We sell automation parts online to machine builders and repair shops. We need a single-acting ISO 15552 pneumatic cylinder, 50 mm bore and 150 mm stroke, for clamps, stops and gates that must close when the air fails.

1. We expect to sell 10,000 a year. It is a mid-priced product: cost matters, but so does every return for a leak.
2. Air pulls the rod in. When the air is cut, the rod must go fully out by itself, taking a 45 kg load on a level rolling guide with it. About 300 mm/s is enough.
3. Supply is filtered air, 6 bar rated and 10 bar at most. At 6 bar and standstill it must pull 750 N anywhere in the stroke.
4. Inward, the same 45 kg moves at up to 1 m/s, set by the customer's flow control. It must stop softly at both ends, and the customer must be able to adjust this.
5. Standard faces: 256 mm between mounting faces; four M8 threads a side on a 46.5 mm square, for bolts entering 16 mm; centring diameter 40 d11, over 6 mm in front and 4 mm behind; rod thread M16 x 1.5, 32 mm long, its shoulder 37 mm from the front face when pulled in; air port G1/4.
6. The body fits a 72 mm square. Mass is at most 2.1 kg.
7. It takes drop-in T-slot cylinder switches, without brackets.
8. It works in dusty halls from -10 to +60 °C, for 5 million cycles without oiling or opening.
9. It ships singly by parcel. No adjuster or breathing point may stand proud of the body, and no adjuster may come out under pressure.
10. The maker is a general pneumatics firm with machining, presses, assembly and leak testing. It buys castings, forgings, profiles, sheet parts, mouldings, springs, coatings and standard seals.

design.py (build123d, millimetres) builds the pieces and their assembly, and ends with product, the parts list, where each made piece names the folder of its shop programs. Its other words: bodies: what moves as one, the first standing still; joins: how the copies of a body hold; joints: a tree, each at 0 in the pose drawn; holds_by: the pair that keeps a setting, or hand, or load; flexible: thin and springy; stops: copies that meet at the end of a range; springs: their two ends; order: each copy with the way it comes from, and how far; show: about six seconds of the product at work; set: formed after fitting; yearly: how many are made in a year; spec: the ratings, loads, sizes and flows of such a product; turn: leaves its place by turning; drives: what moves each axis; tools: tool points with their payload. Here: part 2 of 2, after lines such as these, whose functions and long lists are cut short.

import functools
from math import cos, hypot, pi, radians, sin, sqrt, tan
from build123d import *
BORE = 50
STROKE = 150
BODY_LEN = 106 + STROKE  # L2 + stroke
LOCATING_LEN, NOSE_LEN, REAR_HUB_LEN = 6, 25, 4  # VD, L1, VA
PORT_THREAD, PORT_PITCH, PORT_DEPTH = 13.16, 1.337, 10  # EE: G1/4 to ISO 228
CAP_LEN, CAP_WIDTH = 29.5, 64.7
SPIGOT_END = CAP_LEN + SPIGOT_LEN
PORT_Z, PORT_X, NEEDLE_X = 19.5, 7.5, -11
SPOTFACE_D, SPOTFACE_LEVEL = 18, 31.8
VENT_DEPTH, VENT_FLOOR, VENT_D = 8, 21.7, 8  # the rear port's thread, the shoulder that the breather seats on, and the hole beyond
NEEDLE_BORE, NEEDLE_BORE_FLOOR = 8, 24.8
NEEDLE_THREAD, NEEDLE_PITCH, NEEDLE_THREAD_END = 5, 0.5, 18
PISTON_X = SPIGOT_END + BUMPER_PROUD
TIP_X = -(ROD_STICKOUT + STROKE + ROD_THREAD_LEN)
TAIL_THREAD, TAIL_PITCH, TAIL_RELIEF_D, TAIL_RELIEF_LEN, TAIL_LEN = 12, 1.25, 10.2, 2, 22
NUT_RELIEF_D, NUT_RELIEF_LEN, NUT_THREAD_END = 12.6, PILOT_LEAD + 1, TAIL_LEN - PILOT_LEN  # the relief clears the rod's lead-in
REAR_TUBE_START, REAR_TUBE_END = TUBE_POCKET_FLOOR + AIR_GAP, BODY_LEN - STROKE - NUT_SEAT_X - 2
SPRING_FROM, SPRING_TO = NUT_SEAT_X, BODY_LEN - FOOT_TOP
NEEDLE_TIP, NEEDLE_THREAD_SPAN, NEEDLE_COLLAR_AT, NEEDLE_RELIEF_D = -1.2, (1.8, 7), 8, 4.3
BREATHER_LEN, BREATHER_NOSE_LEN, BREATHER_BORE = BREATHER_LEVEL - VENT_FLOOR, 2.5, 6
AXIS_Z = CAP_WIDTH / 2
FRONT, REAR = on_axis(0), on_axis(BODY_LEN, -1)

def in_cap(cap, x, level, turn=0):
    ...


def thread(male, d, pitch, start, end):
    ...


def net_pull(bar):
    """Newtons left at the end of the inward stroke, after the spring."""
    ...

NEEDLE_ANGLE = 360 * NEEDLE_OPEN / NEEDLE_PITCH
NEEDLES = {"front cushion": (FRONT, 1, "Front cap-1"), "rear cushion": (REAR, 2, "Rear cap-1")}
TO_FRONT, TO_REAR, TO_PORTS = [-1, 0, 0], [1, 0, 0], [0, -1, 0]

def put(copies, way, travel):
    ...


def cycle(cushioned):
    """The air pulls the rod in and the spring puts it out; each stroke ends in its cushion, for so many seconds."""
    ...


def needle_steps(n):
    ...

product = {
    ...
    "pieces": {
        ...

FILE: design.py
        "Piston nut": {"folder": "piston_nut", "material": "aluminium 6061-T6", "finish": "anodised aluminium",
                       "threads": [thread(False, TAIL_THREAD, TAIL_PITCH, (0, 0, NUT_RELIEF_LEN), (0, 0, NUT_THREAD_END))]},
        "Cushion sleeve": {"folder": "cushion_sleeve", "material": "aluminium 6061-T6", "finish": "aluminium"},
        "Cushion housing": {"folder": "cushion_housing", "material": "aluminium 6061-T6", "finish": "aluminium"},
        "Cushion tube": {"folder": "cushion_tube", "material": "aluminium 7075-T6", "finish": "anodised aluminium"},
        "Cushion spear": {"folder": "cushion_spear", "material": "aluminium 6061-T6", "finish": "aluminium"},
        "Rod bush": {"folder": "rod_bush", "material": "acetal (POM)", "finish": "#a8322a plastic"},
        "Wear band": {"folder": "wear_band", "material": "acetal (POM)", "finish": "white plastic", "flexible": True},
        "Bumper": {"folder": "bumper", "material": "TPU", "finish": "#d9b44a rubber"},
        "Spring": {"folder": "spring", "material": "spring steel", "finish": "blackened steel"},
        "Cushion needle": {"folder": "cushion_needle", "material": "brass C360", "finish": "brass",
                           "threads": [thread(True, NEEDLE_THREAD, NEEDLE_PITCH, (0, 0, NEEDLE_THREAD_SPAN[0]), (0, 0, NEEDLE_THREAD_SPAN[1]))]},
        "Needle retainer": {"folder": "needle_retainer", "material": "brass C360", "finish": "brass"},
        "Breather": {"folder": "breather", "material": "brass C360", "finish": "brass", "threads": [thread(True, PORT_THREAD, PORT_PITCH, (0, 0, BREATHER_NOSE_LEN), (0, 0, BREATHER_LEN))]},
        "Breather filter": {"folder": "breather_filter", "material": "sintered bronze", "finish": "bronze"},
        "Rod nut": {"bought": "ISO4035 M16x1.5", "finish": "zinc steel"},  # runs loose on the thread until it locks the user's clevis
        "Rod seal": {"bought": "pneumatic rod lip seal with wiper 20 x 30 x 10.7, polyurethane", "material": "TPU", "finish": "#1f2e2c rubber", "grams": 4},
        "Piston seal": {"bought": "pneumatic piston lip seal 50 x 42 x 3.25, polyurethane", "material": "TPU", "finish": "#2f8f7a rubber", "grams": 2},
        "Cushion seal": {"bought": "floating cushion lip seal for a 25 x 33 x 7 groove, polyurethane", "material": "TPU", "finish": "#2f8f7a rubber", "grams": 1},
        "Rear cushion seal": {"bought": "floating cushion lip seal for a 14 x 22 x 7 groove, polyurethane", "material": "TPU", "finish": "#2f8f7a rubber", "grams": 1},
        "Magnet ring": {"bought": "split flexible nitrile-bonded ferrite magnet ring 46.4 x 42 x 5, axially magnetised", "material": "rubber NBR", "finish": "#3a3230 rubber", "grams": 6},
        "Cap O-ring": {"bought": "ORING 47x1.5", "material": "rubber NBR"},
        "Needle O-ring": {"bought": "ORING 5.5x1.5", "material": "rubber NBR"},
        "Piston O-ring": {"bought": "ORING 11.5x1.5", "material": "rubber NBR"},
    },
    "bodies": {
        "body": ["Barrel-1"],
        "rod": ["Piston rod-1", "Rod nut-1", "Cushion sleeve-1", "Piston-1", "Piston O-ring-1", "Piston nut-1", "Piston seal-1", "Piston seal-2",
                "Magnet ring-1", "Wear band-1", "Bumper-1", "Bumper-2", "Rear cushion seal-1"],
        **{f"needle {n}": [f"Cushion needle-{n}", f"Needle O-ring-{n}"] for _, n, _ in NEEDLES.values()},
    },
    "joins": [["Rod bush-1", "Front cap-1", "press"], ["Cushion housing-1", "Front cap-1", "press"], ["Cushion tube-1", "Rear cap-1", "press"], ["Rod seal-1", "Front cap-1", "snap"],
              ["Needle retainer-1", "Front cap-1", "stake"], ["Needle retainer-2", "Rear cap-1", "stake"],
              ["Breather filter-1", "Breather-1", "press"],
              ["Cushion spear-1", "Cushion tube-1", "glue"],  # retaining compound, which makes the foot airtight
              ["Piston nut-1", "Piston rod-1", "glue"],  # thread locker, 30 N m
              ["Bumper-1", "Piston-1", "snap"], ["Bumper-2", "Piston-1", "snap"]],
    "joints": [
        # The round rod spins freely; nothing drives that turn, and it carries no torque.
        {"name": "stroke", "type": "turn-slide", "on": "body", "moves": "rod", "at": [PISTON_X, 0, AXIS_Z], "axis": TO_REAR, "range": {"slide": [0, STROKE], "turn": [-180, 180]}},  # the turn is endless
        *[{"name": name, "type": "screw", "on": "body", "moves": f"needle {n}", "at": list(in_cap(cap, NEEDLE_X, NEEDLE_BORE_FLOOR).position), "axis": TO_PORTS,
           "pitch": NEEDLE_PITCH, "range": [-NEEDLE_ANGLE, NEEDLE_ANGLE], "holds_by": [f"Needle O-ring-{n}", copy]} for name, (cap, n, copy) in NEEDLES.items()],
    ],
    "stops": [{"joint": "stroke.slide", "at": 0, "between": ["Bumper-1", "Front cap-1"]}, {"joint": "stroke.slide", "at": STROKE, "between": ["Bumper-2", "Rear cap-1"]},
              *[{"joint": name, "at": -NEEDLE_ANGLE, "between": [f"Cushion needle-{n}", copy]} for name, (_, n, copy) in NEEDLES.items()],
              *[{"joint": name, "at": NEEDLE_ANGLE, "between": [f"Cushion needle-{n}", f"Needle retainer-{n}"]} for name, (_, n, _) in NEEDLES.items()]],
    "springs": [{"copy": "Spring-1", "from": ["rod", [SPRING_FROM, 0, AXIS_Z]], "to": ["body", [SPRING_TO, 0, AXIS_Z]]}],
    # Supply: filtered air, 6 bar rated and 10 bar at most, from a 3/2 valve to the front port, through a flow control that sets the speed. There is no electric part.
    # The rear cushion traps 1810 mm2 over 41 mm, 90 cm3 into 16. From the 0.5 to 1.5 bar that the breather's filter holds back at full speed it takes up 26 to 49 J:
    # it stops 45 kg that the flow control lets in at 1000 mm/s (22.5 J). Faster or heavier loads need a shock absorber on their guide.
    # The ratings are those of the inward stroke; outward, with the air cut, only the spring pushes, with 168 falling to 63 N and at about 300 mm/s
    "drives": [{"joint": "stroke.slide", "by": ["Barrel-1", "Piston-1"], "rated": net_pull(6), "peak": net_pull(10), "speed": 1000, "brake": False}],
    "tools": [{"on": "Piston rod-1", "at": [TIP_X, 0, AXIS_Z], "payload_kg": 45}],  # pulled along the bore on a level rolling guide of its own, not hung across the rod
    "order": [
        *[{"group": f"needle {n}", "steps": [{"put": [f"Cushion needle-{n}"]}, put(f"Needle O-ring-{n}", TO_PORTS, 10)]} for n in (1, 2)],
        {"group": "front head", "steps": [{"put": ["Front cap-1"]}, put("Rod bush-1", TO_FRONT, 35), put("Cushion housing-1", TO_REAR, 12), put("Cushion seal-1", TO_REAR, 12), put("Rod seal-1", TO_FRONT, 15),
                                          put("Cap O-ring-1", TO_REAR, 10), *needle_steps(1)]},
        {"group": "breather", "steps": [{"put": ["Breather-1"]}, put("Breather filter-1", TO_PORTS, 8)]},
        {"group": "rear cushion", "steps": [{"put": ["Cushion tube-1"]}, put("Cushion spear-1", TO_FRONT, 70)]},
        {"group": "rear head", "steps": [{"put": ["Rear cap-1"]}, put("Cap O-ring-2", TO_FRONT, 10), put("@rear cushion", TO_FRONT, 45), *needle_steps(2)]},
        {"group": "piston and rod", "steps": [  # the O-ring goes on greased, over a thimble that covers the thread
            {"put": ["Piston rod-1"]}, put("Cushion sleeve-1", TO_REAR, 60), put("Piston O-ring-1", TO_REAR, 30), put("Piston-1", TO_REAR, 30), put("Piston nut-1", TO_REAR, 35),
            put("Rear cushion seal-1", TO_REAR, 12), put("Magnet ring-1", TO_REAR, 60), put("Wear band-1", TO_REAR, 60), put("Piston seal-1", TO_FRONT, 280), put("Piston seal-2", TO_REAR, 45),
            put("Bumper-1", TO_FRONT, 280), put("Bumper-2", TO_REAR, 45)]},
        {"put": ["Barrel-1"]},
        put("@piston and rod", TO_FRONT, 80),
        put("@front head", TO_FRONT, 270),
        put([f"Cap screw-{n}" for n in range(1, 5)], TO_FRONT, 60),
        put("Spring-1", TO_REAR, 190),
        put("@rear head", TO_REAR, 240),  # a split sleeve guides the spring while the cap presses it in
        put([f"Cap screw-{n}" for n in range(5, 9)], TO_REAR, 60),
        put("@breather", TO_PORTS, 15),
        put("Rod nut-1", TO_FRONT, 25),
    ],
    "show": [*cycle(0.3), {"move": {"front cushion": -180, "rear cushion": -180}, "seconds": 0.8}, *cycle(0.8)],
    "spec": {
        "size": [BODY_LEN + REAR_HUB_LEN - TIP_X, CAP_WIDTH, CAP_WIDTH],
        "grams": 1850,
        "mates": [["Front cap-1", "G1/4"], ["Piston rod-1", "M16x1.5"], ["Cap screw-1", "M8"]],
        "work": [{"drive": "stroke.slide", "by": "fluid", "out": "stroke.slide", "travel": STROKE, "newtons": 750, "rated": 990}],
        "loads": [{"in": "Barrel-1", "bar": 10}, {"in": "Front cap-1", "bar": 10}, {"on": "Piston rod-1", "newtons": net_pull(10), "way": TO_FRONT, "at": [TIP_X, 0, AXIS_Z]}],
        "flows": [{"of": "air", "bar": 10, "in": list(in_cap(FRONT, PORT_X, SPOTFACE_LEVEL - 2).position), "out": [SPIGOT_END + 10, 0, AXIS_Z + BORE / 3], "open": {"stroke.slide": STROKE / 2}, "bore": 6},
                  {"of": "air", "in": list(in_cap(REAR, PORT_X, VENT_FLOOR + 2).position), "out": [BODY_LEN - REAR_TUBE_END - 10, 0, AXIS_Z + BORE / 2 - 3],
                   "open": {"stroke.slide": STROKE / 2}, "bore": 5},
                  {"of": "air", "bar": 10, "in": [BODY_LEN - SPIGOT_END - 4, 0, AXIS_Z + BORE / 2 - 3], "out": list(in_cap(REAR, PORT_X, VENT_FLOOR + 2).position),
                   "open": {"stroke.slide": STROKE - 10, "rear cushion": NEEDLE_ANGLE}, "shut": {"stroke.slide": STROKE - 10, "rear cushion": -NEEDLE_ANGLE}}],
    },
}
